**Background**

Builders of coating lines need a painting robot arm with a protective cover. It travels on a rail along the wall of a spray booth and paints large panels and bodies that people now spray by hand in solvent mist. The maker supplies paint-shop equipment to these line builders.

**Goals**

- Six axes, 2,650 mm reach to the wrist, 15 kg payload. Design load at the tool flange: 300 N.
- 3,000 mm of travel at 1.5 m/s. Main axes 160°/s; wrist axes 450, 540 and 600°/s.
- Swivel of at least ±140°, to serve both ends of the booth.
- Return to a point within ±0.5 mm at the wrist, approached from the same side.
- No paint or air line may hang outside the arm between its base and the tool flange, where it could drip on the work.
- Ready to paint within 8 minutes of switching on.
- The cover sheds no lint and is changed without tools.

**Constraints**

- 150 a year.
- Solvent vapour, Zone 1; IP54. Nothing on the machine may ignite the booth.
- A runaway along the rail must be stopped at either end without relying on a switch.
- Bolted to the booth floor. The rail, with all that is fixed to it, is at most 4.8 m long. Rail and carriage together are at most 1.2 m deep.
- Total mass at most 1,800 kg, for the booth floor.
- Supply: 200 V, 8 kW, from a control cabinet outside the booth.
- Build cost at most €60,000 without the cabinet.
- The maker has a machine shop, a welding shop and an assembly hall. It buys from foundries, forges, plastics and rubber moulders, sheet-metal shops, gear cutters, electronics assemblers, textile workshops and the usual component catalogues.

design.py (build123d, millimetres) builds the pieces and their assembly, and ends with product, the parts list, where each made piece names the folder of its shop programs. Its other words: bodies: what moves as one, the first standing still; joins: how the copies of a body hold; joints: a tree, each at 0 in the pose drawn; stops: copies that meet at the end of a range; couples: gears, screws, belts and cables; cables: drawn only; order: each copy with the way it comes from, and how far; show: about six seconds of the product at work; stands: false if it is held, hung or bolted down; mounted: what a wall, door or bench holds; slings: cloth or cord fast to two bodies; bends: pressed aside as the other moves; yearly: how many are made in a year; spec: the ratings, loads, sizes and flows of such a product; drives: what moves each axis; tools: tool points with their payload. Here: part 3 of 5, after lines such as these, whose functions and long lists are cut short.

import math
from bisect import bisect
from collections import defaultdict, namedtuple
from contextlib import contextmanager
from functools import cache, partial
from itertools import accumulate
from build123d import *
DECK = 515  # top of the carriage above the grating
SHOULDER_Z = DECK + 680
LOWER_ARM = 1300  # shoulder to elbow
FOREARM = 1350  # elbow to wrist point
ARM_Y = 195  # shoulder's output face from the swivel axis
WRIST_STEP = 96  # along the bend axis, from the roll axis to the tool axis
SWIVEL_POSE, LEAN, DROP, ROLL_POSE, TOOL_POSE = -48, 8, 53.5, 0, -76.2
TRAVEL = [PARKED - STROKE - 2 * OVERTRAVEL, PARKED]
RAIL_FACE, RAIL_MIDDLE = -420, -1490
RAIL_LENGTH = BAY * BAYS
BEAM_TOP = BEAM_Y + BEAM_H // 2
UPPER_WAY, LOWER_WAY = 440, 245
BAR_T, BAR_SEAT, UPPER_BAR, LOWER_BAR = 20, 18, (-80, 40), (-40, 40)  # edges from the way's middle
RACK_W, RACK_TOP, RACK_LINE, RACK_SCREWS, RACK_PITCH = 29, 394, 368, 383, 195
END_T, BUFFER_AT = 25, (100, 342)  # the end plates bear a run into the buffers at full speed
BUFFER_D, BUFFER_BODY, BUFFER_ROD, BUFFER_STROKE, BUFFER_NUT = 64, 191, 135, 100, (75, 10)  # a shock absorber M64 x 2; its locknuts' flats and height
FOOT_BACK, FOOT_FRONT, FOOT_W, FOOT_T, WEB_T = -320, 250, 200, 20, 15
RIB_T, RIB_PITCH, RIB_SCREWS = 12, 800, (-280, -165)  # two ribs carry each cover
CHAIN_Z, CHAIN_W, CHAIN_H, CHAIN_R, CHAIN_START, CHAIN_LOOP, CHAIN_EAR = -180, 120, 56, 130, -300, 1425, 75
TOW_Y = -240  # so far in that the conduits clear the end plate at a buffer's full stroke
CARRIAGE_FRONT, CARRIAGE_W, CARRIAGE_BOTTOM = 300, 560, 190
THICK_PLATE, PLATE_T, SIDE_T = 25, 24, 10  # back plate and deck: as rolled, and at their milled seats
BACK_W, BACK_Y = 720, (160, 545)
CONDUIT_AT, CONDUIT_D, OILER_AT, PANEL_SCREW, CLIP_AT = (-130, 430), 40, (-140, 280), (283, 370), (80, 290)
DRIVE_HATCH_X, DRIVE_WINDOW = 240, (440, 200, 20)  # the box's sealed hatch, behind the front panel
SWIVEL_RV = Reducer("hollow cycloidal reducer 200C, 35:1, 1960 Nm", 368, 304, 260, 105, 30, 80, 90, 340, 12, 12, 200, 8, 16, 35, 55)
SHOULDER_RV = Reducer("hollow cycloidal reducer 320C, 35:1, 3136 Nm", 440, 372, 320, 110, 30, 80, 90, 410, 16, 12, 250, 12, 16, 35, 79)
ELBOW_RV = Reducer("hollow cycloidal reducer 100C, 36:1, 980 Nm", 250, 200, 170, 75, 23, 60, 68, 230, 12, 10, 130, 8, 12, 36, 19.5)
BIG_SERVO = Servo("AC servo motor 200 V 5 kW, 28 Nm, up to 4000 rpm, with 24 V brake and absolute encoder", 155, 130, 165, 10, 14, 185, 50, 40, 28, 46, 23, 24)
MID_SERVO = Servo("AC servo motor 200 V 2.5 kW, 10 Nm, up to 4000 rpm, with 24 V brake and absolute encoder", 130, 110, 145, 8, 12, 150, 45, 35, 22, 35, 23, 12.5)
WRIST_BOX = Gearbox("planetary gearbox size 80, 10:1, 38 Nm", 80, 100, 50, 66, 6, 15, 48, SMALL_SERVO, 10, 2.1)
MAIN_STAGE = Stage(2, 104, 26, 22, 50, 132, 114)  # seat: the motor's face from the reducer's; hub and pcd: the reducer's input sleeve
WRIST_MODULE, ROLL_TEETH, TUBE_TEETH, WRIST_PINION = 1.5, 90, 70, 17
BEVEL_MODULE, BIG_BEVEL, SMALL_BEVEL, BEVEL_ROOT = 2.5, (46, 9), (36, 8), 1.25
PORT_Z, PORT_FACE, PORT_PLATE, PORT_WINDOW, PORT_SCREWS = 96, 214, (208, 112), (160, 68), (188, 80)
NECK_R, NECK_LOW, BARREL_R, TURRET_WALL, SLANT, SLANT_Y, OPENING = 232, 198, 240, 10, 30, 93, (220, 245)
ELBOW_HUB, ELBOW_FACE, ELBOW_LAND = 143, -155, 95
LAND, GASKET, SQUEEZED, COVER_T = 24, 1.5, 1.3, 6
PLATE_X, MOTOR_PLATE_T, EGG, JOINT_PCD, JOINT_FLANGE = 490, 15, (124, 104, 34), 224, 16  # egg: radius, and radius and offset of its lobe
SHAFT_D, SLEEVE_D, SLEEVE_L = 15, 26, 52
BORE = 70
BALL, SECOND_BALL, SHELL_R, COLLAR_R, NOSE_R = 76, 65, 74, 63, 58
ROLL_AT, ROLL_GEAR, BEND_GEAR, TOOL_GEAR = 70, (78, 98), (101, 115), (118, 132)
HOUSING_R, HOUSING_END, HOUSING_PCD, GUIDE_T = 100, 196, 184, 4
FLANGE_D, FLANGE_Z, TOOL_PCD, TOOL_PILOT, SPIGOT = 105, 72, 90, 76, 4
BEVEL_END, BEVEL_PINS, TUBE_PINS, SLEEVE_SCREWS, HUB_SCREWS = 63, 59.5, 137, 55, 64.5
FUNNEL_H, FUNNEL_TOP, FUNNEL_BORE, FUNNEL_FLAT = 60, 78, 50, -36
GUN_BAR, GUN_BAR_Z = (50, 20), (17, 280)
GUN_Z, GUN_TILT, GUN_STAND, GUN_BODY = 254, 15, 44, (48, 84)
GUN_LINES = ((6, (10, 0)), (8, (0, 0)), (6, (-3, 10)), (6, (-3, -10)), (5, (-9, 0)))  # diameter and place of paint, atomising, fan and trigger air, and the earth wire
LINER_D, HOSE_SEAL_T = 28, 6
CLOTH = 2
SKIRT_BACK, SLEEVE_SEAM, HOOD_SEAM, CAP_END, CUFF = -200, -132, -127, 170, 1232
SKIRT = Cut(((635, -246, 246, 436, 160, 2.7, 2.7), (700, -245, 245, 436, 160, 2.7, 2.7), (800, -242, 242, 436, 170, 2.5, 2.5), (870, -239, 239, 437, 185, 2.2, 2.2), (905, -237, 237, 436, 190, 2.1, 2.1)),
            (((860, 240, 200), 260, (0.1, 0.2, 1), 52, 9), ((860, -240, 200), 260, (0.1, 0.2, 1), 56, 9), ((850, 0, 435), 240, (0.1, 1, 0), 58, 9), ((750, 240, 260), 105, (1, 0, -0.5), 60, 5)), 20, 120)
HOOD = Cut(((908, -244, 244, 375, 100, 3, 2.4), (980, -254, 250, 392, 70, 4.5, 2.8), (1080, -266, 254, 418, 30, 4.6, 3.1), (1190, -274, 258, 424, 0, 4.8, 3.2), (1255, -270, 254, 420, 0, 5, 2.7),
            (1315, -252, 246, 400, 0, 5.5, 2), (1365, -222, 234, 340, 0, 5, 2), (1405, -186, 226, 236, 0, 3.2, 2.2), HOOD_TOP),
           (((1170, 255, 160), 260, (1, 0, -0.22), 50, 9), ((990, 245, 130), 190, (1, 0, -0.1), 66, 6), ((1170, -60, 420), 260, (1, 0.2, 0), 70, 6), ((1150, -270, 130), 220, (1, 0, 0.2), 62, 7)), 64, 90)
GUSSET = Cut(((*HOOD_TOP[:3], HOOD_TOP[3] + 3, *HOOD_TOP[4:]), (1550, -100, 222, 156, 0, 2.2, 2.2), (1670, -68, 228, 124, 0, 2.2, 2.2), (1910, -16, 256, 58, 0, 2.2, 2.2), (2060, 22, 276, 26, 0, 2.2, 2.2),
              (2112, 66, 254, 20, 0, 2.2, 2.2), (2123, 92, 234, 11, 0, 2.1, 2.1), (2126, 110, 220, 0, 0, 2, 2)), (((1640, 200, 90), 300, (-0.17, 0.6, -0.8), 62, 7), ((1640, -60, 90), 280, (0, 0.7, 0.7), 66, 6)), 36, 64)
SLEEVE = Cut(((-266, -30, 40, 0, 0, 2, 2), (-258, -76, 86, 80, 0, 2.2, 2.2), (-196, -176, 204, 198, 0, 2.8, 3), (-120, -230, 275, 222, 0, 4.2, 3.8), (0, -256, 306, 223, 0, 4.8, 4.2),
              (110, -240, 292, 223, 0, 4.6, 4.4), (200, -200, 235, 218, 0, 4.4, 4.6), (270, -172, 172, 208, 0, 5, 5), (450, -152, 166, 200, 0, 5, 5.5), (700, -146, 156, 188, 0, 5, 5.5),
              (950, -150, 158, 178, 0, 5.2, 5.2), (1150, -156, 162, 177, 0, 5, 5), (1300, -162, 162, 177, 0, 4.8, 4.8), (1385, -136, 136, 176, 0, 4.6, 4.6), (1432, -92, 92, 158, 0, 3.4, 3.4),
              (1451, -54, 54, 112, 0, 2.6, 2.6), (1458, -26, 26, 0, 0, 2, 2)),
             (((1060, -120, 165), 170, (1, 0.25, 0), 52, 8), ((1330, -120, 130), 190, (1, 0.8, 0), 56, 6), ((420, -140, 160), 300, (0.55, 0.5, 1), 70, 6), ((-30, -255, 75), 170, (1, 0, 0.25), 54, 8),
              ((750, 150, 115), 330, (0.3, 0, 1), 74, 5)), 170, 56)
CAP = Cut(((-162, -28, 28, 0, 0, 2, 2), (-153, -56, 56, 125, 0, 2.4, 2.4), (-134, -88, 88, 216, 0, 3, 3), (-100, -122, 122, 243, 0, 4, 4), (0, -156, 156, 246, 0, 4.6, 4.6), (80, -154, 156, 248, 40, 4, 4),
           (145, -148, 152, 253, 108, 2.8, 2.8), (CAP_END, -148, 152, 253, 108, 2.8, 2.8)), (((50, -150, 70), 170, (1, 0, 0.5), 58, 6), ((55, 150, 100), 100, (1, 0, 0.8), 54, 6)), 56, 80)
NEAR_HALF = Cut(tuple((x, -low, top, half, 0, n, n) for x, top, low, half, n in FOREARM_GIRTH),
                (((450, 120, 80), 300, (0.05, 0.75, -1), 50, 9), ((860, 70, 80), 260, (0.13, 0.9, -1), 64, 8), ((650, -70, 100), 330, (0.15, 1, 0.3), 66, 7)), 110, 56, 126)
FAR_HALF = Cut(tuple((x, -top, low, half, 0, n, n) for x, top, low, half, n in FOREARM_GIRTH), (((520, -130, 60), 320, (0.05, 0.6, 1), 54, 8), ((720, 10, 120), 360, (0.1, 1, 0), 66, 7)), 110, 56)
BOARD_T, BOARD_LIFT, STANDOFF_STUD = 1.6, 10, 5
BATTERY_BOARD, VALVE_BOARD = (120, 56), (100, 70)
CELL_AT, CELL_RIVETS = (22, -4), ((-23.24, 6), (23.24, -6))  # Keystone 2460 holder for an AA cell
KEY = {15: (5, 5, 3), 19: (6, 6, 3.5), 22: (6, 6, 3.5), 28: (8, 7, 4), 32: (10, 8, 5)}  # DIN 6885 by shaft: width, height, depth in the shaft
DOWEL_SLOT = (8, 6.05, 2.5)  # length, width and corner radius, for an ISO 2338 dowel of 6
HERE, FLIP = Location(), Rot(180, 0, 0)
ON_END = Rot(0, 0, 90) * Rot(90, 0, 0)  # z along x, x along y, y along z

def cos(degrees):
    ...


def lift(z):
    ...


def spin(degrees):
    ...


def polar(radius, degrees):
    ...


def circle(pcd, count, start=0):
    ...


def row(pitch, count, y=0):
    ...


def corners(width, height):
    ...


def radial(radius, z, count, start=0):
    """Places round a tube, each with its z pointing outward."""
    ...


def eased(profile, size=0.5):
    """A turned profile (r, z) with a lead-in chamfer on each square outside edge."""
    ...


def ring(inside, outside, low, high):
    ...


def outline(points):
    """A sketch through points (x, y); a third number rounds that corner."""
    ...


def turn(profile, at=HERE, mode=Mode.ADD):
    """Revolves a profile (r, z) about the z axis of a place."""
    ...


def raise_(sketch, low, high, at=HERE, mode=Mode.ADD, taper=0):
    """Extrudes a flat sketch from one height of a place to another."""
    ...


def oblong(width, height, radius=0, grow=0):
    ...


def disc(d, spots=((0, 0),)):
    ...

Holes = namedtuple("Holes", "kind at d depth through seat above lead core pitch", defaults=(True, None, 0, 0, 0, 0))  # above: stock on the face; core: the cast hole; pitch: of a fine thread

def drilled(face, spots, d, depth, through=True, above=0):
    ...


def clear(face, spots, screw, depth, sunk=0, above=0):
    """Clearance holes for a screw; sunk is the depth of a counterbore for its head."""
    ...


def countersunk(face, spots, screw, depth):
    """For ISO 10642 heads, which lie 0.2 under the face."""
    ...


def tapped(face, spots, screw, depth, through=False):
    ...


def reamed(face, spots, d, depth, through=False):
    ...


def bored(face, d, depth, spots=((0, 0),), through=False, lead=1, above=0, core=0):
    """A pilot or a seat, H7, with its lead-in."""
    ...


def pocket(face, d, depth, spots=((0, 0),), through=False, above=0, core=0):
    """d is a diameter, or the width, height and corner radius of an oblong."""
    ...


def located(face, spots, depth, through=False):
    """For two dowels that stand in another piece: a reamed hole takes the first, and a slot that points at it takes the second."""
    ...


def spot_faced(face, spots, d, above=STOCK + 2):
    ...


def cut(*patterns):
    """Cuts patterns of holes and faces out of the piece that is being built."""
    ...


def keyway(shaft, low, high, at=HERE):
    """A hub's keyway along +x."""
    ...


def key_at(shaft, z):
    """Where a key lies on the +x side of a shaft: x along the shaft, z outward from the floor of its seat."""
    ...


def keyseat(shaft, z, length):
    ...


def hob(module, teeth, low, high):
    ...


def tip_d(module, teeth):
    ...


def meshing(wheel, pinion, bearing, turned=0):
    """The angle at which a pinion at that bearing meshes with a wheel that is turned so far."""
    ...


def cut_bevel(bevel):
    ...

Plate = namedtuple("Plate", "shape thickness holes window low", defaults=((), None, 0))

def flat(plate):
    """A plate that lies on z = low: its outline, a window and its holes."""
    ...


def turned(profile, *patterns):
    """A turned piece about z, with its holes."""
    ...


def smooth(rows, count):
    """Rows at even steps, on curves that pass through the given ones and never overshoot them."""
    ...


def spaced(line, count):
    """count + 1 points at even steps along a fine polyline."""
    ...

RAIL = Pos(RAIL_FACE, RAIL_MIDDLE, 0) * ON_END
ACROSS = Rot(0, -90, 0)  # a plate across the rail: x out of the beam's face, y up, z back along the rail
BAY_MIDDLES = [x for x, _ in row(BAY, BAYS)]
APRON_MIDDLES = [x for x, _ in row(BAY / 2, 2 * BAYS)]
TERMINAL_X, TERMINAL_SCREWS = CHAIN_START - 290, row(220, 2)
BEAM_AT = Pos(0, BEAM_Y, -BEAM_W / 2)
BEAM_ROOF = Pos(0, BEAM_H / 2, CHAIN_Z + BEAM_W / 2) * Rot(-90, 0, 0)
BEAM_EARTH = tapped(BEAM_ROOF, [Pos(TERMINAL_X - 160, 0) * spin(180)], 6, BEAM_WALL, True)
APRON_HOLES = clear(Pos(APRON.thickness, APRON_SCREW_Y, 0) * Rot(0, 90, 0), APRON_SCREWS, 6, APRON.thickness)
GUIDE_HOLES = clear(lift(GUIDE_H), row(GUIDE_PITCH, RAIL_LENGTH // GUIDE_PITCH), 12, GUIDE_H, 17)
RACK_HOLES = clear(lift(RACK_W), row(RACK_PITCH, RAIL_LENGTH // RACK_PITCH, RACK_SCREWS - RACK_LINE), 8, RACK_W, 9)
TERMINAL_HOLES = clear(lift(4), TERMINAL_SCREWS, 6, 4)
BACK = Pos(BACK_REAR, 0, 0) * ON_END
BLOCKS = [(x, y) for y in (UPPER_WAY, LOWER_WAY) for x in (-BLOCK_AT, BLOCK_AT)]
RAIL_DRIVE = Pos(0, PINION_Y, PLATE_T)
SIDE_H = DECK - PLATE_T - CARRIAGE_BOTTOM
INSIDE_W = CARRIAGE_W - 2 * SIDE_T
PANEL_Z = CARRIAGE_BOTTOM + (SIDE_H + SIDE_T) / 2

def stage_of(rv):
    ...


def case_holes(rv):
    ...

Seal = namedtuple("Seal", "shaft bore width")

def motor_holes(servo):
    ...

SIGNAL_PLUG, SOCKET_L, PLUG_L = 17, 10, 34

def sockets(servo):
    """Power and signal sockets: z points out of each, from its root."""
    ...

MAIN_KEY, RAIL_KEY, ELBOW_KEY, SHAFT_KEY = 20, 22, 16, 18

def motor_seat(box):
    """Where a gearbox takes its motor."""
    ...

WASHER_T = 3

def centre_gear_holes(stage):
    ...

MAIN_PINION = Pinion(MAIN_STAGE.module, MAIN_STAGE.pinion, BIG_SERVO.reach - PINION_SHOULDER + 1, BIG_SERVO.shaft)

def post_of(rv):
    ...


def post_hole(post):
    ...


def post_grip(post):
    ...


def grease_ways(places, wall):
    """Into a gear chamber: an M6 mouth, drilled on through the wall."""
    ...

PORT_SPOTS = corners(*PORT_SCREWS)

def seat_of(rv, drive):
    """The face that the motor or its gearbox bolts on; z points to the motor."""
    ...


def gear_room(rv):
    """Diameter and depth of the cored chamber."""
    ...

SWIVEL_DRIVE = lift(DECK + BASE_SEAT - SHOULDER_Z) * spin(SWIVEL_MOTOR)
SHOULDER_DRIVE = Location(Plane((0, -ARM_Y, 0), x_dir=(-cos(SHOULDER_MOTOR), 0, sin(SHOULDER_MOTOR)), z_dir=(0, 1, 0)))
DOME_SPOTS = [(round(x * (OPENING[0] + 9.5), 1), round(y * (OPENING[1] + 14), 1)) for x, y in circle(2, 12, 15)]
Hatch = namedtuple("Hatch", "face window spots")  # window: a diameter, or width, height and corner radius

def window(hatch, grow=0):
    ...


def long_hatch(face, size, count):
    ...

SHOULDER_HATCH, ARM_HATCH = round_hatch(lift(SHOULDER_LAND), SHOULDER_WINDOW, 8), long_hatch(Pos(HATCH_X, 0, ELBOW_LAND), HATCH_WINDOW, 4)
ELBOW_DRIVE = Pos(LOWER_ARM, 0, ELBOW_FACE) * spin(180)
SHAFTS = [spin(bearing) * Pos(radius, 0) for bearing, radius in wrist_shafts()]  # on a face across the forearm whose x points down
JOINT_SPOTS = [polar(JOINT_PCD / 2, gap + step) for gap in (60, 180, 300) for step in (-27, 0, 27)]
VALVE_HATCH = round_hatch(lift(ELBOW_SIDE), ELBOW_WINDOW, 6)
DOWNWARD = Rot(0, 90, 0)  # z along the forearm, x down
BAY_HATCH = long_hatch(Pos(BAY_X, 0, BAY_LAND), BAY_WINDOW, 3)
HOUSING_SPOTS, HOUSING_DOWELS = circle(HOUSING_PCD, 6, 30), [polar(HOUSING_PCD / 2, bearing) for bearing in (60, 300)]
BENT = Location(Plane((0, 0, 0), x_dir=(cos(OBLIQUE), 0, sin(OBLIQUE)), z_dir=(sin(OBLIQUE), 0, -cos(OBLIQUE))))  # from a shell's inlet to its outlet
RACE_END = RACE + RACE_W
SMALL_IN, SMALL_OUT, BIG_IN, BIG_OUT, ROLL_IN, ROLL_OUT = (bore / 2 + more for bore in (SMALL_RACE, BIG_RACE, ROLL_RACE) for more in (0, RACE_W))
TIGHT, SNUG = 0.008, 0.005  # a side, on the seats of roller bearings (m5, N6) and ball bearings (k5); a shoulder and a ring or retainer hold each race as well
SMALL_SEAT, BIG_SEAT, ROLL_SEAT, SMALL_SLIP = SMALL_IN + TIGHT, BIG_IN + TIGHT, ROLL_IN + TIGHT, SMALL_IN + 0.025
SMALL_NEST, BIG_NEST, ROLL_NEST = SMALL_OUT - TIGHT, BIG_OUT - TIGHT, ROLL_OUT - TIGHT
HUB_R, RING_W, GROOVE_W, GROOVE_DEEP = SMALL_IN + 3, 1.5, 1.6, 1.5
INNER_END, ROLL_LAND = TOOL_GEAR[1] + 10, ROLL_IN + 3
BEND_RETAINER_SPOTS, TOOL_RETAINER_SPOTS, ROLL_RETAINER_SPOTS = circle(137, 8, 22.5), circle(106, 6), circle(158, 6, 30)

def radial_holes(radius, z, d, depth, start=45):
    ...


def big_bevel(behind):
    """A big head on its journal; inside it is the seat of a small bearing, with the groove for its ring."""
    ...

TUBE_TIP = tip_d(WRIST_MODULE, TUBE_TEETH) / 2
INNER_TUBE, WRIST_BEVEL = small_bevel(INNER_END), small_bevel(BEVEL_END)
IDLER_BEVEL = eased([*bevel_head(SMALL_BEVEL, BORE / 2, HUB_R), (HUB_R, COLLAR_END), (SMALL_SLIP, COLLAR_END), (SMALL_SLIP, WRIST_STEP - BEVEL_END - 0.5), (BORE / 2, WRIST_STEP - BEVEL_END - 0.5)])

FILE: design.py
MIDDLE_TUBE = big_bevel([(BIG_SEAT, RACE_END), (BIG_IN - GROOVE_DEEP, RACE_END), (BIG_IN - GROOVE_DEEP, RACE_END + GROOVE_W), (BIG_SEAT, RACE_END + GROOVE_W), (BIG_SEAT, RACE_END + 4), (TUBE_TIP, RACE_END + 5),
                         (TUBE_TIP, BEND_GEAR[0] - 17), (TUBE_TIP - 4, BEND_GEAR[0] - 17), (TUBE_TIP - 4, BEND_GEAR[0]), (TUBE_TIP, BEND_GEAR[0]), (TUBE_TIP, BEND_GEAR[1]), (SMALL_OUT - 3, BEND_GEAR[1])])
BEND_BEVEL = big_bevel([(BIG_SEAT, ROLL_AT - 0.5), (BIG_SEAT - 0.5, ROLL_AT), (SMALL_OUT, ROLL_AT), (SMALL_OUT - 3, ROLL_AT - 3)])
TOOL_WHEEL = eased([(SMALL_SLIP, RACE_END), (HUB_R, RACE_END), (HUB_R, TOOL_GEAR[0]), (TUBE_TIP, TOOL_GEAR[0]), (TUBE_TIP, TOOL_GEAR[1]), (HUB_R, TOOL_GEAR[1]), (HUB_R, INNER_END), (SMALL_SLIP, INNER_END)])
ROLL_TIP, ROLL_SPIGOT = tip_d(WRIST_MODULE, ROLL_TEETH) / 2, BIG_OUT - 0.075
ROLL_WHEEL = eased([(BIG_IN + 3.5, RACE_END), (ROLL_SPIGOT, RACE_END), (ROLL_SPIGOT, ROLL_AT + 0.5), (ROLL_SEAT, ROLL_AT + 0.5), (ROLL_SEAT, ROLL_GEAR[0]), (ROLL_TIP, ROLL_GEAR[0]), (ROLL_TIP, ROLL_GEAR[1]), (BIG_IN + 3.5, ROLL_GEAR[1])])
PIN_D = 3
INNER_TUBE_HOLES, TOOL_WHEEL_HOLES = radial_holes(SMALL_IN, TUBE_PINS, PIN_D, 5.2), radial_holes(HUB_R, TUBE_PINS, PIN_D, 3.2)
WRIST_BEVEL_HOLES, IDLER_BEVEL_HOLES = radial_holes(SMALL_IN, BEVEL_PINS, PIN_D, 5.2), radial_holes(HUB_R, WRIST_STEP - BEVEL_PINS, PIN_D, 3.2)
BEND_BEVEL_TAPS = tapped(HERE, radial(BIG_IN, HUB_SCREWS, 4, 45), 4, 10.2, True)
ROLL_WHEEL_TAPS = tapped(HERE, radial(BIG_OUT, SLEEVE_SCREWS, 8, 22.5), 4, 4.7, True)


def geared(profile, bevel=None, spur=None, holes=()):
    """A turned blank with bevel teeth, spur teeth (teeth, from, to) and holes."""
    with BuildPart() as part:
        turn(profile)
        if bevel:
            cut_bevel(bevel)
        if spur:
            hob(WRIST_MODULE, *spur)
        cut(*holes)
    return part.part


def make_inner_tube():
    return geared(INNER_TUBE, SMALL_BEVEL, holes=[INNER_TUBE_HOLES])


def make_wrist_bevel():
    return geared(WRIST_BEVEL, SMALL_BEVEL, holes=[WRIST_BEVEL_HOLES])


def make_idler_bevel():
    return geared(IDLER_BEVEL, SMALL_BEVEL, holes=[IDLER_BEVEL_HOLES])


def make_middle_tube():
    return geared(MIDDLE_TUBE, BIG_BEVEL, (TUBE_TEETH, *BEND_GEAR))


def make_bend_bevel():
    return geared(BEND_BEVEL, BIG_BEVEL, holes=[BEND_BEVEL_TAPS])


def make_tool_wheel():
    return geared(TOOL_WHEEL, spur=(TUBE_TEETH, *TOOL_GEAR), holes=[TOOL_WHEEL_HOLES])


def make_roll_wheel():
    return geared(ROLL_WHEEL, spur=(ROLL_TEETH, *ROLL_GEAR), holes=[ROLL_WHEEL_TAPS])


Retainer = namedtuple("Retainer", "profile holes seal")


def retainer(race, outside, thick, shaft, spots, screw):
    """z = 0 bears on an outer race; its spigot centres it, and it holds a lip seal."""
    seal = Seal(2 * shaft, 2 * race - 1, thick - 1.5)
    profile = [(race - 2.5, 0), (race - 0.33, 0), (race - 0.03, 0.3), (race - 0.03, 1), (outside, 1), (outside, thick - 0.5), (outside - 0.5, thick), (race - 0.2, thick), (race - 0.5, thick - 0.3), (race - 0.5, 1.5), (race - 2.5, 1.5)]
    return Retainer(tuple(profile), countersunk(lift(thick), spots, screw, thick - 1), seal)


ROLL_RETAINER = retainer(ROLL_OUT, 85, 9, ROLL_LAND, ROLL_RETAINER_SPOTS, 4)
BEND_RETAINER = retainer(BIG_OUT, SHELL_R, 8, BIG_IN + 3, BEND_RETAINER_SPOTS, 3)
TOOL_RETAINER = retainer(SMALL_OUT, NOSE_R, 5.5, HUB_R, TOOL_RETAINER_SPOTS, 3)


def make_roll_retainer():
    return turned(*ROLL_RETAINER[:2])


def make_bend_retainer():
    return turned(*BEND_RETAINER[:2])


def make_tool_retainer():
    return turned(*TOOL_RETAINER[:2])


TOOL_SPOTS, TOOL_DOWEL = circle(TOOL_PCD, 6, 30), [(TOOL_PCD / 2, 0)]
TOOL_FLANGE = eased([(SMALL_SLIP, RACE_END), (HUB_R, RACE_END), (HUB_R, RACE_END + 6.5), (FLANGE_D / 2, RACE_END + 6.5), (FLANGE_D / 2, FLANGE_Z), (TOOL_PILOT / 2 + 1.5, FLANGE_Z),
                     (TOOL_PILOT / 2, FLANGE_Z - 1.5), (TOOL_PILOT / 2, BEVEL_END + 0.5), (SMALL_SLIP, BEVEL_END + 0.5)])
TOOL_TAPS = tapped(lift(FLANGE_Z), TOOL_SPOTS, 6, 9)
TOOL_FLANGE_HOLES = (TOOL_TAPS, reamed(lift(FLANGE_Z), TOOL_DOWEL, 6, 8), radial_holes(FLANGE_D / 2, BEVEL_PINS, PIN_D, FLANGE_D / 2 - SMALL_IN + 0.2))


def make_tool_flange():
    return turned(TOOL_FLANGE, *TOOL_FLANGE_HOLES)


# The housing lies on the forearm's axis with x down. Each pinion runs in an NKS 20 needle bearing and a 6002, which go in from behind.
# At rated torque the bend pinion, which overhangs most, puts 4.8 kN on the first and 2.1 kN on the second.
FRONT_BEARING, REAR_BEARING = (20, 32, 20), (15, 32, 9)
REAR_RACE, PINION_END, GUIDE_SPOTS = HOUSING_END - REAR_BEARING[2], HOUSING_END + 31, circle(130, 3, 60)
Cartridge = namedtuple("Cartridge", "teeth race")  # where its teeth and its front bearing lie
CARTRIDGES = (Cartridge((ROLL_GEAR[1] - 15, ROLL_GEAR[1]), ROLL_GEAR[1] + 2.5), *(Cartridge((low - 0.5, high + 0.5), TOOL_GEAR[1] + 3) for low, high in (BEND_GEAR, TOOL_GEAR)))
HOUSING_FACE = ROLL_AT - 1
WRIST_HOUSING = eased([(ROLL_NEST, HOUSING_FACE), (86, HOUSING_FACE), (HOUSING_R, HOUSING_FACE + 14), (HOUSING_R, HOUSING_END), (HUB_R + 3, HOUSING_END), (HUB_R + 3, TOOL_GEAR[1] + 1.5), (TUBE_TIP + 2, TOOL_GEAR[1] + 1.5),
                       (TUBE_TIP + 2, ROLL_GEAR[1] + 1), (ROLL_TIP + 1.5, ROLL_GEAR[1] + 1), (ROLL_TIP + 1.5, ROLL_GEAR[0]), (ROLL_NEST, ROLL_GEAR[0])])
HOUSING_BACK = lift(HOUSING_END)
HOUSING_GRIP, PINION_ROOM = 66, 29.5  # the length that its bolts clamp; the hole round a pinion's teeth
HOUSING_BOLTS = clear(lift(HOUSING_FACE) * FLIP, HOUSING_SPOTS, 6, HOUSING_END - HOUSING_FACE, HOUSING_END - HOUSING_FACE - HOUSING_GRIP)
ROLL_RETAINER_TAPS, GUIDE_TAPS_M4 = tapped(lift(HOUSING_FACE) * FLIP, ROLL_RETAINER_SPOTS, 4, 9.5), tapped(HOUSING_BACK, GUIDE_SPOTS, 4, 9.5)
WRIST_GREASE = grease_ways(radial(HOUSING_R, sum(ROLL_GEAR) / 2, 1, 180), HOUSING_R - ROLL_TIP)
HOUSING_CUTS = (*(holes for shaft, (teeth, race) in zip(SHAFTS, CARTRIDGES) for holes in (spot_faced(lift(teeth[0] - 1), [shaft], PINION_ROOM, HOUSING_END - teeth[0] + 1),
                  bored(HOUSING_BACK, REAR_BEARING[1], HOUSING_END - race, [shaft], lead=0.5, core=PINION_ROOM))),
                *located(HOUSING_BACK, HOUSING_DOWELS[::-1], 10), GUIDE_TAPS_M4, HOUSING_BOLTS, ROLL_RETAINER_TAPS)
GUIDE_SINKS = countersunk(lift(GUIDE_T), GUIDE_SPOTS, 4, GUIDE_T)
HOSE_GUIDE = Plate(disc(2 * HOUSING_R), GUIDE_T, (drilled(lift(GUIDE_T), [(0, 0)], BORE, GUIDE_T), drilled(lift(GUIDE_T), SHAFTS, 26.5, GUIDE_T),
                                                  clear(lift(GUIDE_T), HOUSING_SPOTS + HOUSING_DOWELS, 6, GUIDE_T), GUIDE_SINKS))  # its own screws centre it; the wrist's bolts and dowels pass freely


def make_wrist_housing():
    return turned(WRIST_HOUSING, *HOUSING_CUTS, *WRIST_GREASE)


def make_hose_guide():
    return flat(HOSE_GUIDE)


CIRCLIP = (14.3, 21, 1)  # DIN 471 for 15: groove, outside, thickness
PINION_KEY = PINION_END - SLEEVE_L / 4 + 0.5


def make_needle_bearing():
    """It has no inner ring: the needles run on the pinion's hardened journal."""
    bore, outside, width = FRONT_BEARING
    return turned(eased(ring(bore + 0.04, outside, 0, width), 0.3))


def make_circlip():
    groove, outside, thick = CIRCLIP
    with BuildPart() as part:
        turn(ring(groove, outside - 2, 0, thick))
        raise_(oblong(outside, 2), 0, thick, Pos(outside / 2, 0), Mode.SUBTRACT)
    return part.part


def wrist_pinion_profile(cartridge):
    (low, high), race, r = cartridge.teeth, cartridge.race, SHAFT_D / 2
    tip, journal, rear = tip_d(WRIST_MODULE, WRIST_PINION) / 2, FRONT_BEARING[0] / 2, REAR_BEARING[0] / 2 + SNUG
    end = race + FRONT_BEARING[2] + 1
    return ((0, low), (tip - 0.5, low), (tip, low + 0.5), (tip, high), (journal - 0.5, high), (journal - 0.5, race - 0.5), (journal, race - 0.5), (journal, end), (journal - 0.5, end + 1), (journal - 0.5, REAR_RACE), (rear, REAR_RACE),
            (rear, HOUSING_END), (CIRCLIP[0] / 2, HOUSING_END), (CIRCLIP[0] / 2, HOUSING_END + 1.1), (r, HOUSING_END + 1.1), (r, PINION_END - 0.5), (r - 0.5, PINION_END), (0, PINION_END))


def wrist_pinion(cartridge):
    with BuildPart() as part:
        turn(wrist_pinion_profile(cartridge))
        hob(WRIST_MODULE, WRIST_PINION, *cartridge.teeth)
        keyseat(SHAFT_D, PINION_KEY, SHAFT_KEY)
    return part.part


def make_roll_pinion():
    return wrist_pinion(CARTRIDGES[0])


def make_bend_pinion():
    return wrist_pinion(CARTRIDGES[1])


def make_tool_pinion():
    return wrist_pinion(CARTRIDGES[2])


LONG_SPACER, SHORT_SPACER = (eased(ring(28, REAR_BEARING[1] - 0.1, 0, REAR_RACE - c.race - FRONT_BEARING[2]), 0.3) for c in CARTRIDGES[:2])


def make_long_spacer():
    return turned(LONG_SPACER)


def make_short_spacer():
    return turned(SHORT_SPACER)


SHAFT_L, SHAFT_PIN = FOREARM - PINION_END - PLATE_X - WRIST_BOX.reach - 4, (5, 13)  # pin: diameter, and distance from the shaft's end
SHAFT_HOLES = drilled(HERE, [at for z in (SHAFT_PIN[1], SHAFT_L - SHAFT_PIN[1]) for at in radial(SHAFT_D / 2, z, 1, 90)], SHAFT_PIN[0], SHAFT_D)
COUPLING = eased(ring(SHAFT_D, SLEEVE_D, 0, SLEEVE_L))
COUPLING_HOLE = drilled(HERE, radial(SLEEVE_D / 2, SLEEVE_L / 2 + 1 + SHAFT_PIN[1], 1, 90), SHAFT_PIN[0], SLEEVE_D)


def make_drive_shaft():
    return turned(ring(0, SHAFT_D, 0, SHAFT_L), SHAFT_HOLES)


def make_coupling():
    """Pinned to a drive shaft; its other half slides over a keyed shaft end."""
    with BuildPart() as part:
        turn(COUPLING)
        keyway(SHAFT_D, 0, SLEEVE_L)
        cut(COUPLING_HOLE)
    return part.part


# ======== Gun: z along the tool axis from the flange, x toward the gun

FUNNEL = eased([(FUNNEL_BORE / 2, -SPIGOT), (TOOL_PILOT / 2 - 0.025, -SPIGOT), (TOOL_PILOT / 2 - 0.025, 0), (FLANGE_D / 2, 0), (FLANGE_D / 2, 12), (FUNNEL_TOP / 2, FUNNEL_H), (FUNNEL_BORE / 2, FUNNEL_H)])
FUNNEL_SIDE = Pos(FUNNEL_FLAT, 0, 0) * Rot(0, -90, 0)  # the flat for the bar: x along the tool axis
FUNNEL_SEAT, BAR_SPOTS = 9, [(28, 0), (48, 0)]
FUNNEL_BOLTS = clear(lift(FUNNEL_SEAT), TOOL_SPOTS, 6, FUNNEL_SEAT)
FUNNEL_FLUTES = pocket(lift(FUNNEL_H), (26, 14, 6.5), FUNNEL_H - FUNNEL_SEAT, [spin(30 + 60 * k) * Pos(TOOL_PCD / 2 + 7, 0) for k in range(6)])
FUNNEL_CUTS = (FUNNEL_FLUTES, FUNNEL_BOLTS, pocket(FLIP, DOWEL_SLOT, 8, TOOL_DOWEL), pocket(FUNNEL_SIDE, (2 * FUNNEL_H, 100, 10), 0, [(GUN_BAR_Z[0] + FUNNEL_H, 0)], above=16), tapped(FUNNEL_SIDE, BAR_SPOTS, 8, 11.5, True))
WEDGE_SPOTS, SADDLE_SPOTS, WEDGE_W = [(GUN_Z - 4, y) for y in (9, -9)], [(115, 0), (170, 0)], 30
BAR_BOLTS, WEDGE_BOLTS = (clear(lift(GUN_BAR[1]), spots, screw, GUN_BAR[1], screw + 1) for spots, screw in ((BAR_SPOTS, 8), (WEDGE_SPOTS, 6)))
GUN_EARTH = tapped(FLIP, [(214, 0)], 6, 11)
BRACKET = Plate(oblong(GUN_BAR_Z[1] - GUN_BAR_Z[0], GUN_BAR[0], 4).moved(Pos(sum(GUN_BAR_Z) / 2, 0)), GUN_BAR[1], (BAR_BOLTS, WEDGE_BOLTS, tapped(FLIP, SADDLE_SPOTS, 6, 12), GUN_EARTH))
GUN_AT = Pos(GUN_STAND, 0, GUN_Z) * Rot(0, -GUN_TILT, 0)
GUN_PAD = Pos(-GUN_BODY[0] / 2, 0, 0) * Rot(0, 90, 0)  # on the gun: z points into it
GUN_SPOTS = row(24, 2)
WEDGE = outline([(FUNNEL_FLAT, GUN_Z - 24), *(tuple((GUN_AT * GUN_PAD * Pos(x, 0)).position)[::2] for x in (21, -21)), (FUNNEL_FLAT, GUN_Z + 16)])
WEDGE_AT = Pos(0, WEDGE_W / 2, 0) * Rot(90, 0, 0)
WEDGE_TAPS = (tapped(WEDGE_AT.inverse() * FUNNEL_SIDE, WEDGE_SPOTS, 6, 13.5), tapped(WEDGE_AT.inverse() * GUN_AT * GUN_PAD, GUN_SPOTS, 6, 13))
GUN_BOLTS = clear(GUN_PAD * lift(GUN_BODY[0]), GUN_SPOTS, 6, GUN_BODY[0], 9)
NOZZLE, FITTING_L, SADDLE_BORES = GUN_BODY[1] / 2 + 34, 14, [(y, 17) for y in (-13, 13)]

GUN_PORTS = [*(Pos(x, 0, -GUN_BODY[1] / 2) * FLIP for x in (15, -15)), *(Pos(-GUN_BODY[0] / 2, y, -33) * Rot(0, -90, 0) for y in (13, -13))]  # paint; atomising, fan and trigger air


HOSE_SEAL = Plate(disc(TOOL_PILOT - 1), HOSE_SEAL_T, tuple(drilled(lift(HOSE_SEAL_T), [spot], d - 0.2, HOSE_SEAL_T) for d, spot in GUN_LINES))


def make_hose_seal():
    """Shuts the wrist's bore against the purge pressure and grips the hoses; the adapter's spigot squeezes it by a sixth"""
    return flat(HOSE_SEAL)


def make_gun_adapter():
    return turned(FUNNEL, *FUNNEL_CUTS)


def make_gun_bracket():
    return flat(BRACKET)


def make_gun_wedge():
    return flat(Plate(WEDGE, WEDGE_W, WEDGE_TAPS))


def make_spray_gun():
    side, length = GUN_BODY
    with BuildPart() as part:
        raise_(oblong(side, side, 6), -length / 2, length / 2)
        turn([(0, length / 2), (17, length / 2), (17, length / 2 + 5), (20, length / 2 + 6), (20, length / 2 + 22), (16, NOZZLE - 8), (3, NOZZLE - 6), (0, NOZZLE - 6)])  # air cap and its ring
        raise_(oblong(8, 7, 2), NOZZLE - 9, NOZZLE, Pos(0, 11))  # horns
        raise_(oblong(8, 7, 2), NOZZLE - 9, NOZZLE, Pos(0, -11))
        for port in GUN_PORTS:
            raise_(disc(13), 0, FITTING_L, port)  # push-in fittings
        raise_(disc(12), -length / 2 - 9, -length / 2)  # needle stop
        cut(GUN_BOLTS)
    return part.part


SADDLE_HOLE = clear(lift(22), [(0, 0)], 6, 22, 14)


def make_hose_saddle():
    with BuildPart() as part:
        raise_(oblong(24, 40, 4), 0, 22)
        raise_(disc(10, SADDLE_BORES), -12, 12, ON_END, Mode.SUBTRACT)
        cut(SADDLE_HOLE)
    return part.part


# ======== Covers, and what they carry: z = 0 is a cover's inner face

def cover(hatch, *holes):
    return Plate(window(hatch, LAND), COVER_T, (clear(lift(COVER_T), hatch.spots, 6, COVER_T), *holes))


def gasket(hatch):
    return Plate(window(hatch, LAND - 1), GASKET, (clear(lift(GASKET), hatch.spots, 6, GASKET),), window(hatch, 1))


def board_spots(size, y=0):
    return [(u, v + y) for u, v in corners(size[0] - 8, size[1] - 8)]


PORT = Hatch(HERE, (*PORT_WINDOW, 12), PORT_SPOTS)
VALVE_BOARD_Y, ISLAND_Y, ISLAND_SPOTS, CHANGER_SPOTS, HOOD_Y = -22, 36, row(80, 2), corners(170, 40), -10
HOOD_SPOTS = [(x, y + HOOD_Y) for x, y in corners(130, 32)]
BATTERY_SPOTS, VALVE_SPOTS = board_spots(BATTERY_BOARD), board_spots(VALVE_BOARD, VALVE_BOARD_Y)
BATTERY_OUTLET, VALVE_INLET, VALVE_OUTLET = (-40, 0), (36, 0), (-24, 18)  # the boards' sockets
PORT_HOLES = clear(lift(COVER_T), PORT_SPOTS, 6, COVER_T)
SHOULDER_COVER, ARM_COVER = cover(SHOULDER_HATCH), cover(ARM_HATCH)
ISLAND_HOLES, CHANGER_HOLES = clear(Pos(0, ISLAND_Y, COVER_T), ISLAND_SPOTS, 6, COVER_T), clear(lift(COVER_T), CHANGER_SPOTS, 6, COVER_T)
VALVE_COVER, BAY_COVER = cover(VALVE_HATCH, tapped(lift(COVER_T), VALVE_SPOTS, 3, COVER_T, True), ISLAND_HOLES), cover(BAY_HATCH, CHANGER_HOLES)
BATTERY_PLATE = Plate(oblong(*PORT_PLATE, 8), COVER_T, (PORT_HOLES, tapped(lift(COVER_T), BATTERY_SPOTS, 3, COVER_T, True)))
CONNECTOR_PLATE = Plate(oblong(*PORT_PLATE, 8), COVER_T, (PORT_HOLES, tapped(lift(COVER_T), HOOD_SPOTS, 4, COVER_T, True)), oblong(112, 36, 3).moved(Pos(0, HOOD_Y)))
PORT_GASKET = Plate(oblong(*PORT_PLATE, 8), GASKET, (clear(lift(GASKET), PORT_SPOTS, 6, GASKET),), window(PORT, 1))
DOME_GASKET = Plate(oblong(2 * BARREL_R - 2, 2 * OPENING[1] + 52, BARREL_R - 2), GASKET, (clear(lift(GASKET), DOME_SPOTS, 6, GASKET),), oblong(2 * OPENING[0] - 2, 2 * OPENING[1] - 8, OPENING[0] - 2))

DRIVE_HATCH = long_hatch(Pos(DRIVE_HATCH_X, 0, PANEL_Z) * ON_END, DRIVE_WINDOW, 5)
HATCH_FRAME = Plate(oblong(INSIDE_W, SIDE_H - SIDE_T), SIDE_T, (tapped(HERE, DRIVE_HATCH.spots, 6, SIDE_T, True),), window(DRIVE_HATCH), -SIDE_T)
DRIVE_COVER = cover(DRIVE_HATCH)


def make_hatch_frame():
    return flat(HATCH_FRAME)


def make_drive_cover():
    return flat(DRIVE_COVER)


def make_drive_gasket():
    return flat(gasket(DRIVE_HATCH))


def make_shoulder_cover():
    return flat(SHOULDER_COVER)


def make_arm_cover():
    return flat(ARM_COVER)


def make_valve_cover():
    return flat(VALVE_COVER)


def make_forearm_cover():
    return flat(BAY_COVER)


def make_battery_plate():
    return flat(BATTERY_PLATE)


def make_connector_plate():
    return flat(CONNECTOR_PLATE)


def make_shoulder_gasket():
    return flat(gasket(SHOULDER_HATCH))


def make_arm_gasket():
    return flat(gasket(ARM_HATCH))


def make_valve_gasket():
    return flat(gasket(VALVE_HATCH))


def make_forearm_gasket():
    return flat(gasket(BAY_HATCH))


def make_port_gasket():
    return flat(PORT_GASKET)


def make_turret_gasket():
    return flat(DOME_GASKET)


def board(size, *holes):
    return flat(Plate(oblong(*size, 3), BOARD_T, (drilled(lift(BOARD_T), board_spots(size), 3.2, BOARD_T), *holes)))


STANDOFF_TAP = tapped(lift(BOARD_LIFT), [(0, 0)], 3, 7)


def make_standoff():
    with BuildPart() as part:
        raise_(outline(circle(5.5 / cos(30), 6)), 0, BOARD_LIFT)
        raise_(disc(3), -STANDOFF_STUD, 0)
        cut(STANDOFF_TAP)
    return part.part


def make_battery_board():
    """Keeps the seven encoders' turn counts while the cabinet is off."""
    return board(BATTERY_BOARD, drilled(Pos(*CELL_AT, BOARD_T), CELL_RIVETS, 2.64, BOARD_T))


def make_valve_board():
    """Switches the pilot valves of the gun and the colour changer."""
    return board(VALVE_BOARD)


PILOT_VALVES, CHANGER_VALVES = row(16, 4), [(x - 36, 0) for x, _ in row(30, 4)]
ISLAND_TAPS, CHANGER_TAPS = tapped(HERE, ISLAND_SPOTS, 6, 12), tapped(HERE, CHANGER_SPOTS, 6, 12)


def make_valve_island():
    with BuildPart() as part:
        raise_(oblong(100, 26, 3), -18, 0)
        with Locations(*(Pos(x, 0, -32) for x, _ in PILOT_VALVES)):
            Box(15, 24, 28)
        cut(ISLAND_TAPS)
    return part.part


def make_colour_changer():
    """A row of four air-piloted valves on a manifold, and behind them the dosing pump. The spray valve starts the pump and feeds the gun's three air hoses."""
    with BuildPart() as part:
        raise_(oblong(196, 60, 6), -34, 0)
        raise_(disc(26, CHANGER_VALVES), -72, -34)
        raise_(disc(56, [(62, 0)]), -84, -34)
        cut(CHANGER_TAPS)
    return part.part


BULKHEAD_HOLES, HOOD_GLAND = clear(lift(5), corners(130, 32), 4, 5), 84  # size 24B


def make_bulkhead():
    with BuildPart() as part:
        raise_(oblong(140, 43, 4), 0, 5)
        raise_(oblong(118, 43, 5), 5, 28)
        raise_(oblong(104, 34, 2), -22, 0)  # the inserts' terminals
        raise_(oblong(60, 51, 3), 14, 26)  # locking levers
        cut(BULKHEAD_HOLES)
    return part.part


def make_connector_hood():
    with BuildPart() as part:
        raise_(oblong(118, 43, 5), 28, HOOD_GLAND + 28)
        raise_(outline(circle(56, 6)), 21, 44, Pos(0, 0, HOOD_GLAND) * Rot(90, 0, 0))
    return part.part


def make_purge_unit():
    """Regulator, purge valve, flow and pressure switch in one case, whose flange shuts the base's rear port. Its stubs are the air inlet and the outlets to carriage and arm."""
    with BuildPart() as part:
        raise_(oblong(*PORT_PLATE, 8), 0, COVER_T)
        raise_(oblong(150, 200, 10), COVER_T, 66, Pos(0, 60))
        raise_(disc(20, row(40, 3)), -30, 0)
        raise_(disc(40), 0, 14, Pos(75, 120, 36) * Rot(0, 90, 0))  # gauge
        cut(PORT_HOLES)
    return part.part


# ======== Suit: panels knitted of polyester and carbon yarn, stretched to shape and sewn. Each stands on its seam plane, z = 0.

def arch(row, count):
    """Points over a section that stands on z = 0: x, y0 to y1 wide, its height, the height of its widest line, and its fullness toward y0 and y1."""
    x, y0, y1, top, belly, n0, n1 = row
    sides = []
    for edge, n in ((y0, n0), (y1, n1)):
        sunk = belly / max(top - belly, 1)
        stop = math.pi / 2 + math.atan(sunk / (1 - sunk ** n) ** (1 / n))
        turns = [(math.sin(stop * k / 200), math.cos(stop * k / 200)) for k in range(201)]
        radii = [(abs(s) ** n + abs(c) ** n) ** (-1 / n) for s, c in turns]
        sides.append([(x, (y0 + y1) / 2 + (edge - (y0 + y1) / 2) * r * s, belly + (top - belly) * r * c) for r, (s, c) in zip(radii, turns)])
    return spaced(sides[0][:0:-1] + sides[1], count)


def crease(point, folds):
    """How far the cloth stands out at a point. A group of folds: middle, reach, way across the folds, pitch, height."""
    rise = 0
    for middle, reach, way, pitch, height in folds:
        off = point - Vector(middle)
        phase = 2 * math.pi * off.dot(Vector(way).normalized()) / pitch
        phase += 1.1 * math.sin(0.37 * phase + off.length / 170)
        rise += height * math.exp(-(off.length / reach) ** 4) * (0.5 + 0.5 * math.sin(phase)) * (0.75 + 0.25 * math.sin(0.29 * phase + off.length / 110))
    return rise


def lifted(grid, rise):
    """The grid with each point moved outward by rise(point); its hems and seams stay in their planes."""
    rows, columns, out = len(grid) - 1, len(grid[0]) - 1, []
    for i, line in enumerate(grid):
        out.append([])
        for j, p in enumerate(line):
            n = (grid[min(i + 1, rows)][j] - grid[max(i - 1, 0)][j]).cross(line[min(j + 1, columns)] - line[max(j - 1, 0)]).normalized()
            if line[columns // 2].Z < 1e-6 and j in (0, 1, columns - 1, columns):
                n = Vector(1 if i else -1, 0, 0)
            seam = abs(p.Z) < 1e-6
            hem = i in (0, rows) and line[columns // 2].Z > 1e-6
            way = Vector(0 if hem else n.X, n.Y, 0 if seam else n.Z)
            out[-1].append(p + way * (rise(p) / max(way.dot(n), 0.15)))
    return out


@cache
def draped(cut):
    """The inside of a panel as a grid of points. Its folds die out toward seams, where it meets its neighbours."""
    grid = [arch(row, cut.around) for row in smooth(cut.rows, cut.along)]
    ends = [row[0] for row in (cut.rows[0], cut.rows[-1]) if row[3]]
    return lifted(grid, lambda p: crease(p, cut.folds) * max(min(p.Z / 25, 1, (cut.ceiling - p.Z) / 14, *(0.25 + abs(p.X - x) / 40 for x in ends)), 0))


def thread(points):
    return Edge.make_spline(points, parameters=list(range(len(points))))


def panel(cut):
    """A panel of the suit, CLOTH thick: a loft through its sections."""
    sections = [Wire([thread(inner), Edge.make_line(inner[-1], outer[-1]), thread(outer[::-1]), Edge.make_line(outer[0], inner[0])])
                for inner, outer in zip(draped(cut), lifted(draped(cut), lambda p: CLOTH))]
    with BuildPart() as cloth:
        add(Solid.make_loft(sections))
    return cloth.part


def make_skirt():
    return panel(SKIRT)


def make_hood():
    return panel(HOOD)


def make_gusset():
    return panel(GUSSET)


def make_sleeve():
    return panel(SLEEVE)


def make_elbow_cap():
    return panel(CAP)


def make_near_half():
    return panel(NEAR_HALF)


def make_far_half():
    return panel(FAR_HALF)


def rim_points(cut, step):
    grid = lifted(draped(cut), lambda p: CLOTH)
    lines = [*grid[:-1:step], grid[-1]]
    return [(round(p.X, 1), round(p.Y, 1)) for p in [*(line[0] for line in lines), *(line[-1] for line in lines[::-1])]]


@cache
def sleeve_lining():
    """The flat side of the sleeve, with a hole for each reducer."""
    return Plate(outline(rim_points(SLEEVE, 2)), CLOTH, (drilled(lift(CLOTH), [(0, 0)], SHOULDER_RV.flange + 8, CLOTH), drilled(lift(CLOTH), [(LOWER_ARM, 0)], 2 * ELBOW_HUB + 2, CLOTH)))


@cache
def hood_side():
    return Plate(outline(rim_points(HOOD, 2)), CLOTH, (drilled(lift(CLOTH), [(SHOULDER_Z, 0)], SHOULDER_RV.flange + 8, CLOTH),))


@cache
def hood_yoke():
    """Shuts the skirt's top beside the hood."""
    with BuildSketch() as sketch:
        Circle(NECK_R + 10)
        with Locations((0, HOOD_SEAM)):
            Rectangle(600, 600, align=(Align.CENTER, Align.MIN), mode=Mode.SUBTRACT)
    return Plate(sketch.sketch, CLOTH)


def make_sleeve_lining():
    return flat(sleeve_lining())


def make_hood_side():
    return flat(hood_side())


def make_hood_yoke():
    return flat(hood_yoke())


def tab(height):
    with BuildPart() as part:
        raise_(oblong(30, height, 3), -15, 15, lift(height / 2) * ON_END)
        raise_(oblong(30, height, 3, -1.5), -15, 15, lift(height / 2) * ON_END, Mode.SUBTRACT)
    return part.part


def make_cuff_band():
    return turned(ring(2 * HOUSING_R + 2 * CLOTH - 0.6, 2 * HOUSING_R + 2 * CLOTH + 3, 0, 20))



TURRET = spin(SWIVEL_POSE) * lift(SHOULDER_Z)
LOWER = TURRET * Rot(0, LEAN, 0) * Location(Plane((0, -ARM_Y, 0), x_dir=(0, 0, 1), z_dir=(0, -1, 0)))
FORE = TURRET * Rot(0, LEAN, 0) * lift(LOWER_ARM) * Rot(0, DROP - LEAN, 0)
ELBOW = FORE * Rot(-90, 0, 0)
HOUSING = FORE * Pos(FOREARM, 0, 0) * DOWNWARD * FLIP  # at the wrist point: z back along the forearm, x down
ROLL = HOUSING * spin(ROLL_POSE)
BEND = ROLL * BENT
SECOND = BEND * lift(WRIST_STEP) * Rot(0, 180, 0)  # the second shell
NOSE_AT = SECOND * BENT
TOOL = NOSE_AT * spin(TOOL_POSE)
GUN = TOOL * lift(FLANGE_Z)
BASE, NEAR_SIDE = lift(DECK), Pos(0, SIDE_T - CARRIAGE_W / 2, 0) * Rot(90, 0, 0)
SWIVEL, SHOULDER, ELBOW_AXIS = TURRET * SWIVEL_DRIVE, TURRET * SHOULDER_DRIVE, LOWER * ELBOW_DRIVE
UP, DOWN = HERE, FLIP


# ======== Assembly: each call places copies, gives them to a body and notes their step of the order.
# Every screw goes in with a medium thread locker, which also seals those that reach a gear chamber or a purged room. Reducer, motor, gearbox and flange faces,
# the base's foot and the guide blocks' seats get an anaerobic flange sealant. Neither is a piece or a join here

PLACES, BODIES, JOINS, STEPS, SCREWS = defaultdict(list), defaultdict(list), [], [[]], {}


def xyz(vector):
    return [round(v, 6) + 0 for v in vector]


def axis(at):
    return xyz(at.z_axis.direction)


def place(name, body, *places):
    """Copies of a piece; returns their names."""
    names = [f"{name}-{len(PLACES[name]) + k + 1}" for k in range(len(places))]
    PLACES[name] += places
    BODIES[body] += names
    return names


def step(names, way=None, travel=0, **words):
    """They come in along the z axis of the place way."""
    STEPS[-1].append({"put": names, **({"from": axis(way), "travel": travel} if way else {}), **words})


def fit(name, body, at, way=None, travel=0, joined=(), **words):
    """One copy in a step of its own; way counts from its own place, joined is (other copy, kind of join)."""
    [copy] = place(name, body, at)
    step([copy], way and at * way, travel, **words)
    if joined:
        JOINS.append([copy, *joined])
    return copy


def lead_in(name, body, at, travel, stations):
    """One copy that is led in through a hatch: from its place it rises along its own z, and then passes the stations."""
    points = [spot.position for spot in (at, at * lift(travel), *stations)]
    fit(name, body, at, path=[xyz(b - a) for a, b in zip(points, points[1:])])


def fit_all(name, body, places, travel, joined=(), way=HERE):
    """Copies that come in along their own z; those that point the same way share a step."""
    names = place(name, body, *places)
    for heading in dict.fromkeys(tuple(round(v, 3) for v in axis(at * way)) for at in places):
        same = [k for k, at in enumerate(places) if tuple(round(v, 3) for v in axis(at * way)) == heading]
        step([names[k] for k in same], places[same[0]] * way, travel)
    JOINS.extend([copy, *joined] for copy in names if joined)
    return names


def screws(kind, d, length, body, at, holes, only=slice(None), raised=0, singly=False, sideways=0):
    """Screws for a pattern of clearance holes in the piece that stands at that place; under an overhang they are brought in sideways."""
    name = f"{kind} M{d}x{length}"
    SCREWS[name] = kind, d, length
    sunk = 0.2 if holes.kind == "sunk" else holes.seat[1] if holes.seat else 0
    places = [at * spot * lift(raised - sunk) for spot in holes.at[only]]
    if sideways:
        for one, spot in zip(places, holes.at):
            outward = (at * Pos(spot.position.X, spot.position.Y)).position - at.position
            step(place(name, body, one), path=[xyz(one.z_axis.direction * (length + 1)), xyz(outward.normalized() * sideways)])
    else:
        for lot in [[one] for one in places] if singly else [places]:
            fit_all(name, body, lot, length + sunk + 5)


cap, button, sunk = (partial(screws, kind) for kind in ("Cap screw", "Button screw", "Countersunk screw"))


def dowels(d, length, body, places, into):
    """Each stands half its length out of the face at its place."""
    return fit_all(f"Dowel {d}x{length}", body, [at * lift(-length / 2) for at in places], length, (into, "press"))


def washers(name, body, at, holes):
    fit_all(name, body, [at * spot for spot in holes.at], 5)


def grease_fittings(body, at, ways):
    """A nipple feeds the chamber; a plug shuts the way by which old grease leaves."""
    *inlets, outlet = ways[1].at
    fit_all("Grease nipple", body, [at * spot for spot in inlets], 8)
    screws("Set screw", 6, 8, body, at, ways[1]._replace(at=[outlet]), raised=-0.5)


def fixed_stop(rv, body, at, tap):
    """The damped sleeve that a sleeve on the reducer's case runs against."""
    post, small, at = post_of(rv), "Elbow " * (rv is ELBOW_RV), at * tap.at[0]
    sleeve = fit((small + "stop sleeve").capitalize(), body, at, UP, 100)
    fit((small + "stop damper").capitalize(), body, at, UP, 60, (sleeve, "press"))
    cap(post.screw, 35 if small else 50, body, at, post_hole(post))


def earth(body, at, tap):
    fit("Earth lug", body, at * tap.at[0], UP, 5)
    cap(6, 10, body, at, tap, raised=1)


@contextmanager
def aside(name, way, travel):
    """What is built on the bench, and then goes in as one."""
    STEPS.append([])
    yield
    steps = STEPS.pop()
    STEPS[-1].append({"group": name, "steps": steps})
    step(["@" + name], way, travel)


def servo(size, body, rotor_body, at, turned_by, way=None, travel=0):
    """A motor goes in as one unit; returns its stator and its rotor."""
    fixed = [place(f"{size} {part}", body, at)[0] for part in ("stator", "brake", "encoder")]
    rotor = place(f"{size} rotor", rotor_body, at * spin(turned_by))
    step(fixed + rotor, way and at * way, travel)
    return fixed[0], rotor[0]


def plugs(motor, body, at):
    for socket, d in zip(sockets(motor), (motor.plug, SIGNAL_PLUG)):
        fit(f"Round plug {d}", body, at * socket, UP, SOCKET_L + 2)


def keyed_on(pinion, gear, body, shaft, at, reach, length):
    """Key, pinion, washer and screw on the end of a shaft that points to -z."""
    fit(f"Key {KEY[gear.bore][0]}x{length}", body, at * key_at(gear.bore, (gear.width - 1) / 2 - reach), UP, 12, (shaft, "press"))
    copy = fit(pinion, body, at * lift(-reach - 1), DOWN, gear.width + 5)
    fit(f"End washer {gear.bore}", body, at * lift(-reach - 1 - WASHER_T), DOWN, 5)
    d = 8 if gear.bore > 20 else 6
    cap(d, 20, body, at, clear(lift(-reach - 1 - WASHER_T) * FLIP, [(0, 0)], d, WASHER_T))
    return copy


Train = namedtuple("Train", "stator rotor input output pinion wheel hub", defaults=(None,) * 5)


def geared_motor(box, label, size, body, name, at, turned_by):
    """A gearbox with its motor screwed on."""
    seat = at * motor_seat(box)
    parts = [*place(f"{label} gearbox", body, at), *place(f"{label} gearbox output", name + " pinion", at * spin(turned_by)), *place(f"{label} gearbox input", name + " rotor", seat)]
    step(parts)
    stator, rotor = servo(size, body, name + " rotor", seat, 0, UP, box.servo.reach + 10)
    cap(box.servo.m, 25 if box.servo is MID_SERVO else 20, body, seat, motor_holes(box.servo))
    return Train(stator, rotor, parts[2], parts[1])


def reducer(rv, label, name, holder, case_body, output, at, stops):
    """Seal, reducer and centre gear go into a casting's gear chamber; output is the body and place of its flange, stops are the angles of the case bolts that carry a sleeve."""
    stage, small = stage_of(rv), "Elbow " * (rv is ELBOW_RV)
    fit((small + "tube seal").capitalize(), case_body, at * lift(rv.height + gear_room(rv)[1] + 2), DOWN, 60, (holder, "press"))
    with aside(name + " reducer", at * DOWN, 80):
        case, output, hub = (place(f"{label} reducer {part}", *where)[0] for part, where in (("case", (case_body, at)), ("output", output), ("input", (name + " gear", at))))
        step([case, output, hub])
        fit(f"{label} seal", case_body, at * lift(8), DOWN, 25, (case, "press"))
        wheel = fit((small + "centre gear").capitalize(), name + " gear", at * lift(rv.height + 4), UP, stage.seat)
        cap(6, 20 if small else 25, name + " gear", at * lift(rv.height + 4), centre_gear_holes(stage))
    bolts, long, length = case_holes(rv), post_grip(post_of(rv)), 40 if small else 50
    stops = [bolts.at[min(range(rv.case_n), key=lambda k: math.dist(tuple(bolts.at[k].position)[:2], polar(rv.case_pcd / 2, bearing)))] for bearing in stops]
    cap(rv.case_m, length, case_body, at, bolts._replace(at=[spot for spot in bolts.at if spot not in stops]))
    fit_all((small + "stop sleeve").capitalize(), case_body, [at * spot for spot in stops], 10)
    cap(rv.case_m, length + long, case_body, at, bolts._replace(at=stops), raised=long)
    return wheel, hub, output


def main_drive(rv, label, name, at, output, stops):
    wheel, hub, output = reducer(rv, label, name, "Turret-1", "turret", output, at, stops)
    seat, turned_by = seat_of(rv, at), meshing(MAIN_STAGE.wheel, MAIN_STAGE.pinion, 0)
    with aside(name + " motor", at, 560 if rv is SWIVEL_RV else 330):
        stator, rotor = servo("Main motor", "turret", name + " rotor", seat, turned_by)
        pinion = keyed_on("Main pinion", MAIN_PINION, name + " rotor", rotor, seat * spin(turned_by), BIG_SERVO.reach, MAIN_KEY)
    cap(BIG_SERVO.m, 30, "turret", seat, motor_holes(BIG_SERVO))
    plugs(BIG_SERVO, "turret", seat)
    return Train(stator, rotor, None, None, pinion, wheel, (hub, output))


def close(name, body, at, plate, gasket_name, carried=None, travel=20):
    """Gasket, cover and screws on a face; carried() puts things on the cover first."""
    fit(gasket_name, body, at, UP, 10)
    at = at * lift(SQUEEZED)
    if carried:
        with aside(name.lower(), at, travel):
            fit(name, body, at)
            carried(at)
    else:
        fit(name, body, at, UP, travel)
    button(6, 16, body, at, plate if isinstance(plate, Holes) else plate.holes[0])
    return at


def mount_board(name, body, size, y, at):
    fit_all("Standoff", body, [at * Pos(spot) * FLIP for spot in board_spots(size, y)], STANDOFF_STUD + 2)
    at = at * Pos(0, y, -BOARD_LIFT) * FLIP
    fit(name, body, at, UP, 10)
    cap(3, 8, body, at, clear(lift(BOARD_T), board_spots(size), 3, BOARD_T))


def build_rail():
    beam = fit("Beam", "frame", RAIL * BEAM_AT)
    for x in BAY_MIDDLES:
        web = fit("Foot web", "frame", RAIL * Pos(x + WEB_T / 2, 0, 0) * ACROSS, Rot(90, 0, 0), 60, (beam, "weld"))
        fit("Foot", "frame", Pos(RAIL_FACE, RAIL_MIDDLE + x, 0), DOWN, 10, (web, "weld"))
        for name, y in (("Upper way bar", UPPER_WAY), ("Lower way bar", LOWER_WAY)):
            fit(name, "frame", RAIL * Pos(x, y, 0), UP, 30, (beam, "weld"))
        for along, _ in row(RIB_PITCH, 2):
            fit("Cover rib", "frame", RAIL * Pos(x + along + RIB_T / 2, 0, 0) * ACROSS, Rot(-90, 0, 0), 10, (beam, "weld"))
    for x, way in ((RAIL_LENGTH / 2 + END_T, DOWN), (-RAIL_LENGTH / 2, UP)):
        fit("End plate", "frame", RAIL * Pos(x, 0, 0) * ACROSS, way, 20, (beam, "weld"))
    for name, y, holes, d in (("Profile rail", UPPER_WAY, GUIDE_HOLES, 12), ("Profile rail", LOWER_WAY, GUIDE_HOLES, 12), ("Rack", RACK_LINE, RACK_HOLES, 8)):
        fit(name, "frame", RAIL * Pos(0, y, BAR_SEAT), UP, 160)
        cap(d, 35, "frame", RAIL * Pos(0, y, BAR_SEAT), holes)
    for x in APRON_MIDDLES:
        fit("Apron", "frame", RAIL * Pos(x, 0, 0) * ACROSS, Rot(0, 90, 0), 260)
        button(6, 10, "frame", RAIL * Pos(x, 0, 0) * ACROSS, APRON_HOLES)
    for x, y in BLOCKS:
        fit("Guide block", "carriage", RAIL * Pos(x - RAIL_MIDDLE, y, BAR_SEAT), Rot(0, 90, 0), 960)
    for title, side, way, end in (("far", 1, HERE, TRAVEL[1]), ("near", -1, FLIP, TRAVEL[0])):  # each buffer is set in its locknuts to meet the back plate's edge
        plate, button_face = (RAIL * Pos(x, 0, 0) * ACROSS * Pos(*BUFFER_AT) * way for x in (side * RAIL_LENGTH / 2, end + side * BACK_W / 2 - RAIL_MIDDLE))
        with aside(title + " buffer", plate, BUFFER_BODY):
            fit("Rail buffer", "frame", button_face * lift(-BUFFER_ROD))
            fit("Buffer locknut", "frame", plate, DOWN, BUFFER_BODY + 5)
        fit("Buffer locknut", "frame", plate * lift(-END_T) * FLIP, UP, BUFFER_BODY)
    fit("Terminal box", "frame", TERMINAL, UP, 20)
    cap(6, 12, "frame", TERMINAL, TERMINAL_HOLES)
    earth("frame", RAIL * BEAM_AT, BEAM_EARTH)


TERMINAL, CHAIN, TOW = RAIL * BEAM_AT * BEAM_ROOF * Pos(TERMINAL_X, 0), RAIL * Pos(0, BEAM_TOP, CHAIN_Z), Pos(0, TOW_Y, 0) * Rot(90, 0, 0)
RAIL_GEARBOX, FAR_SIDE = BACK * RAIL_DRIVE, Pos(0, CARRIAGE_W - SIDE_T, 0) * NEAR_SIDE
SIDE_CLIPS = NEAR_SIDE * Pos(*CLIP_AT) * Rot(0, 180, 0), FAR_SIDE * Pos(*CLIP_AT, SIDE_T)  # for the motor's cables and the purge tube


def into_box(name, at, travel):
    """It comes through the carriage's hatch, beside the rail drive."""
    y = math.copysign(DRIVE_WINDOW[0] / 2 - 40, at.position.Y)
    lead_in(name, "carriage", at, travel, [Pos(DRIVE_HATCH_X + x, y, PANEL_Z) for x in (-60, 120)])
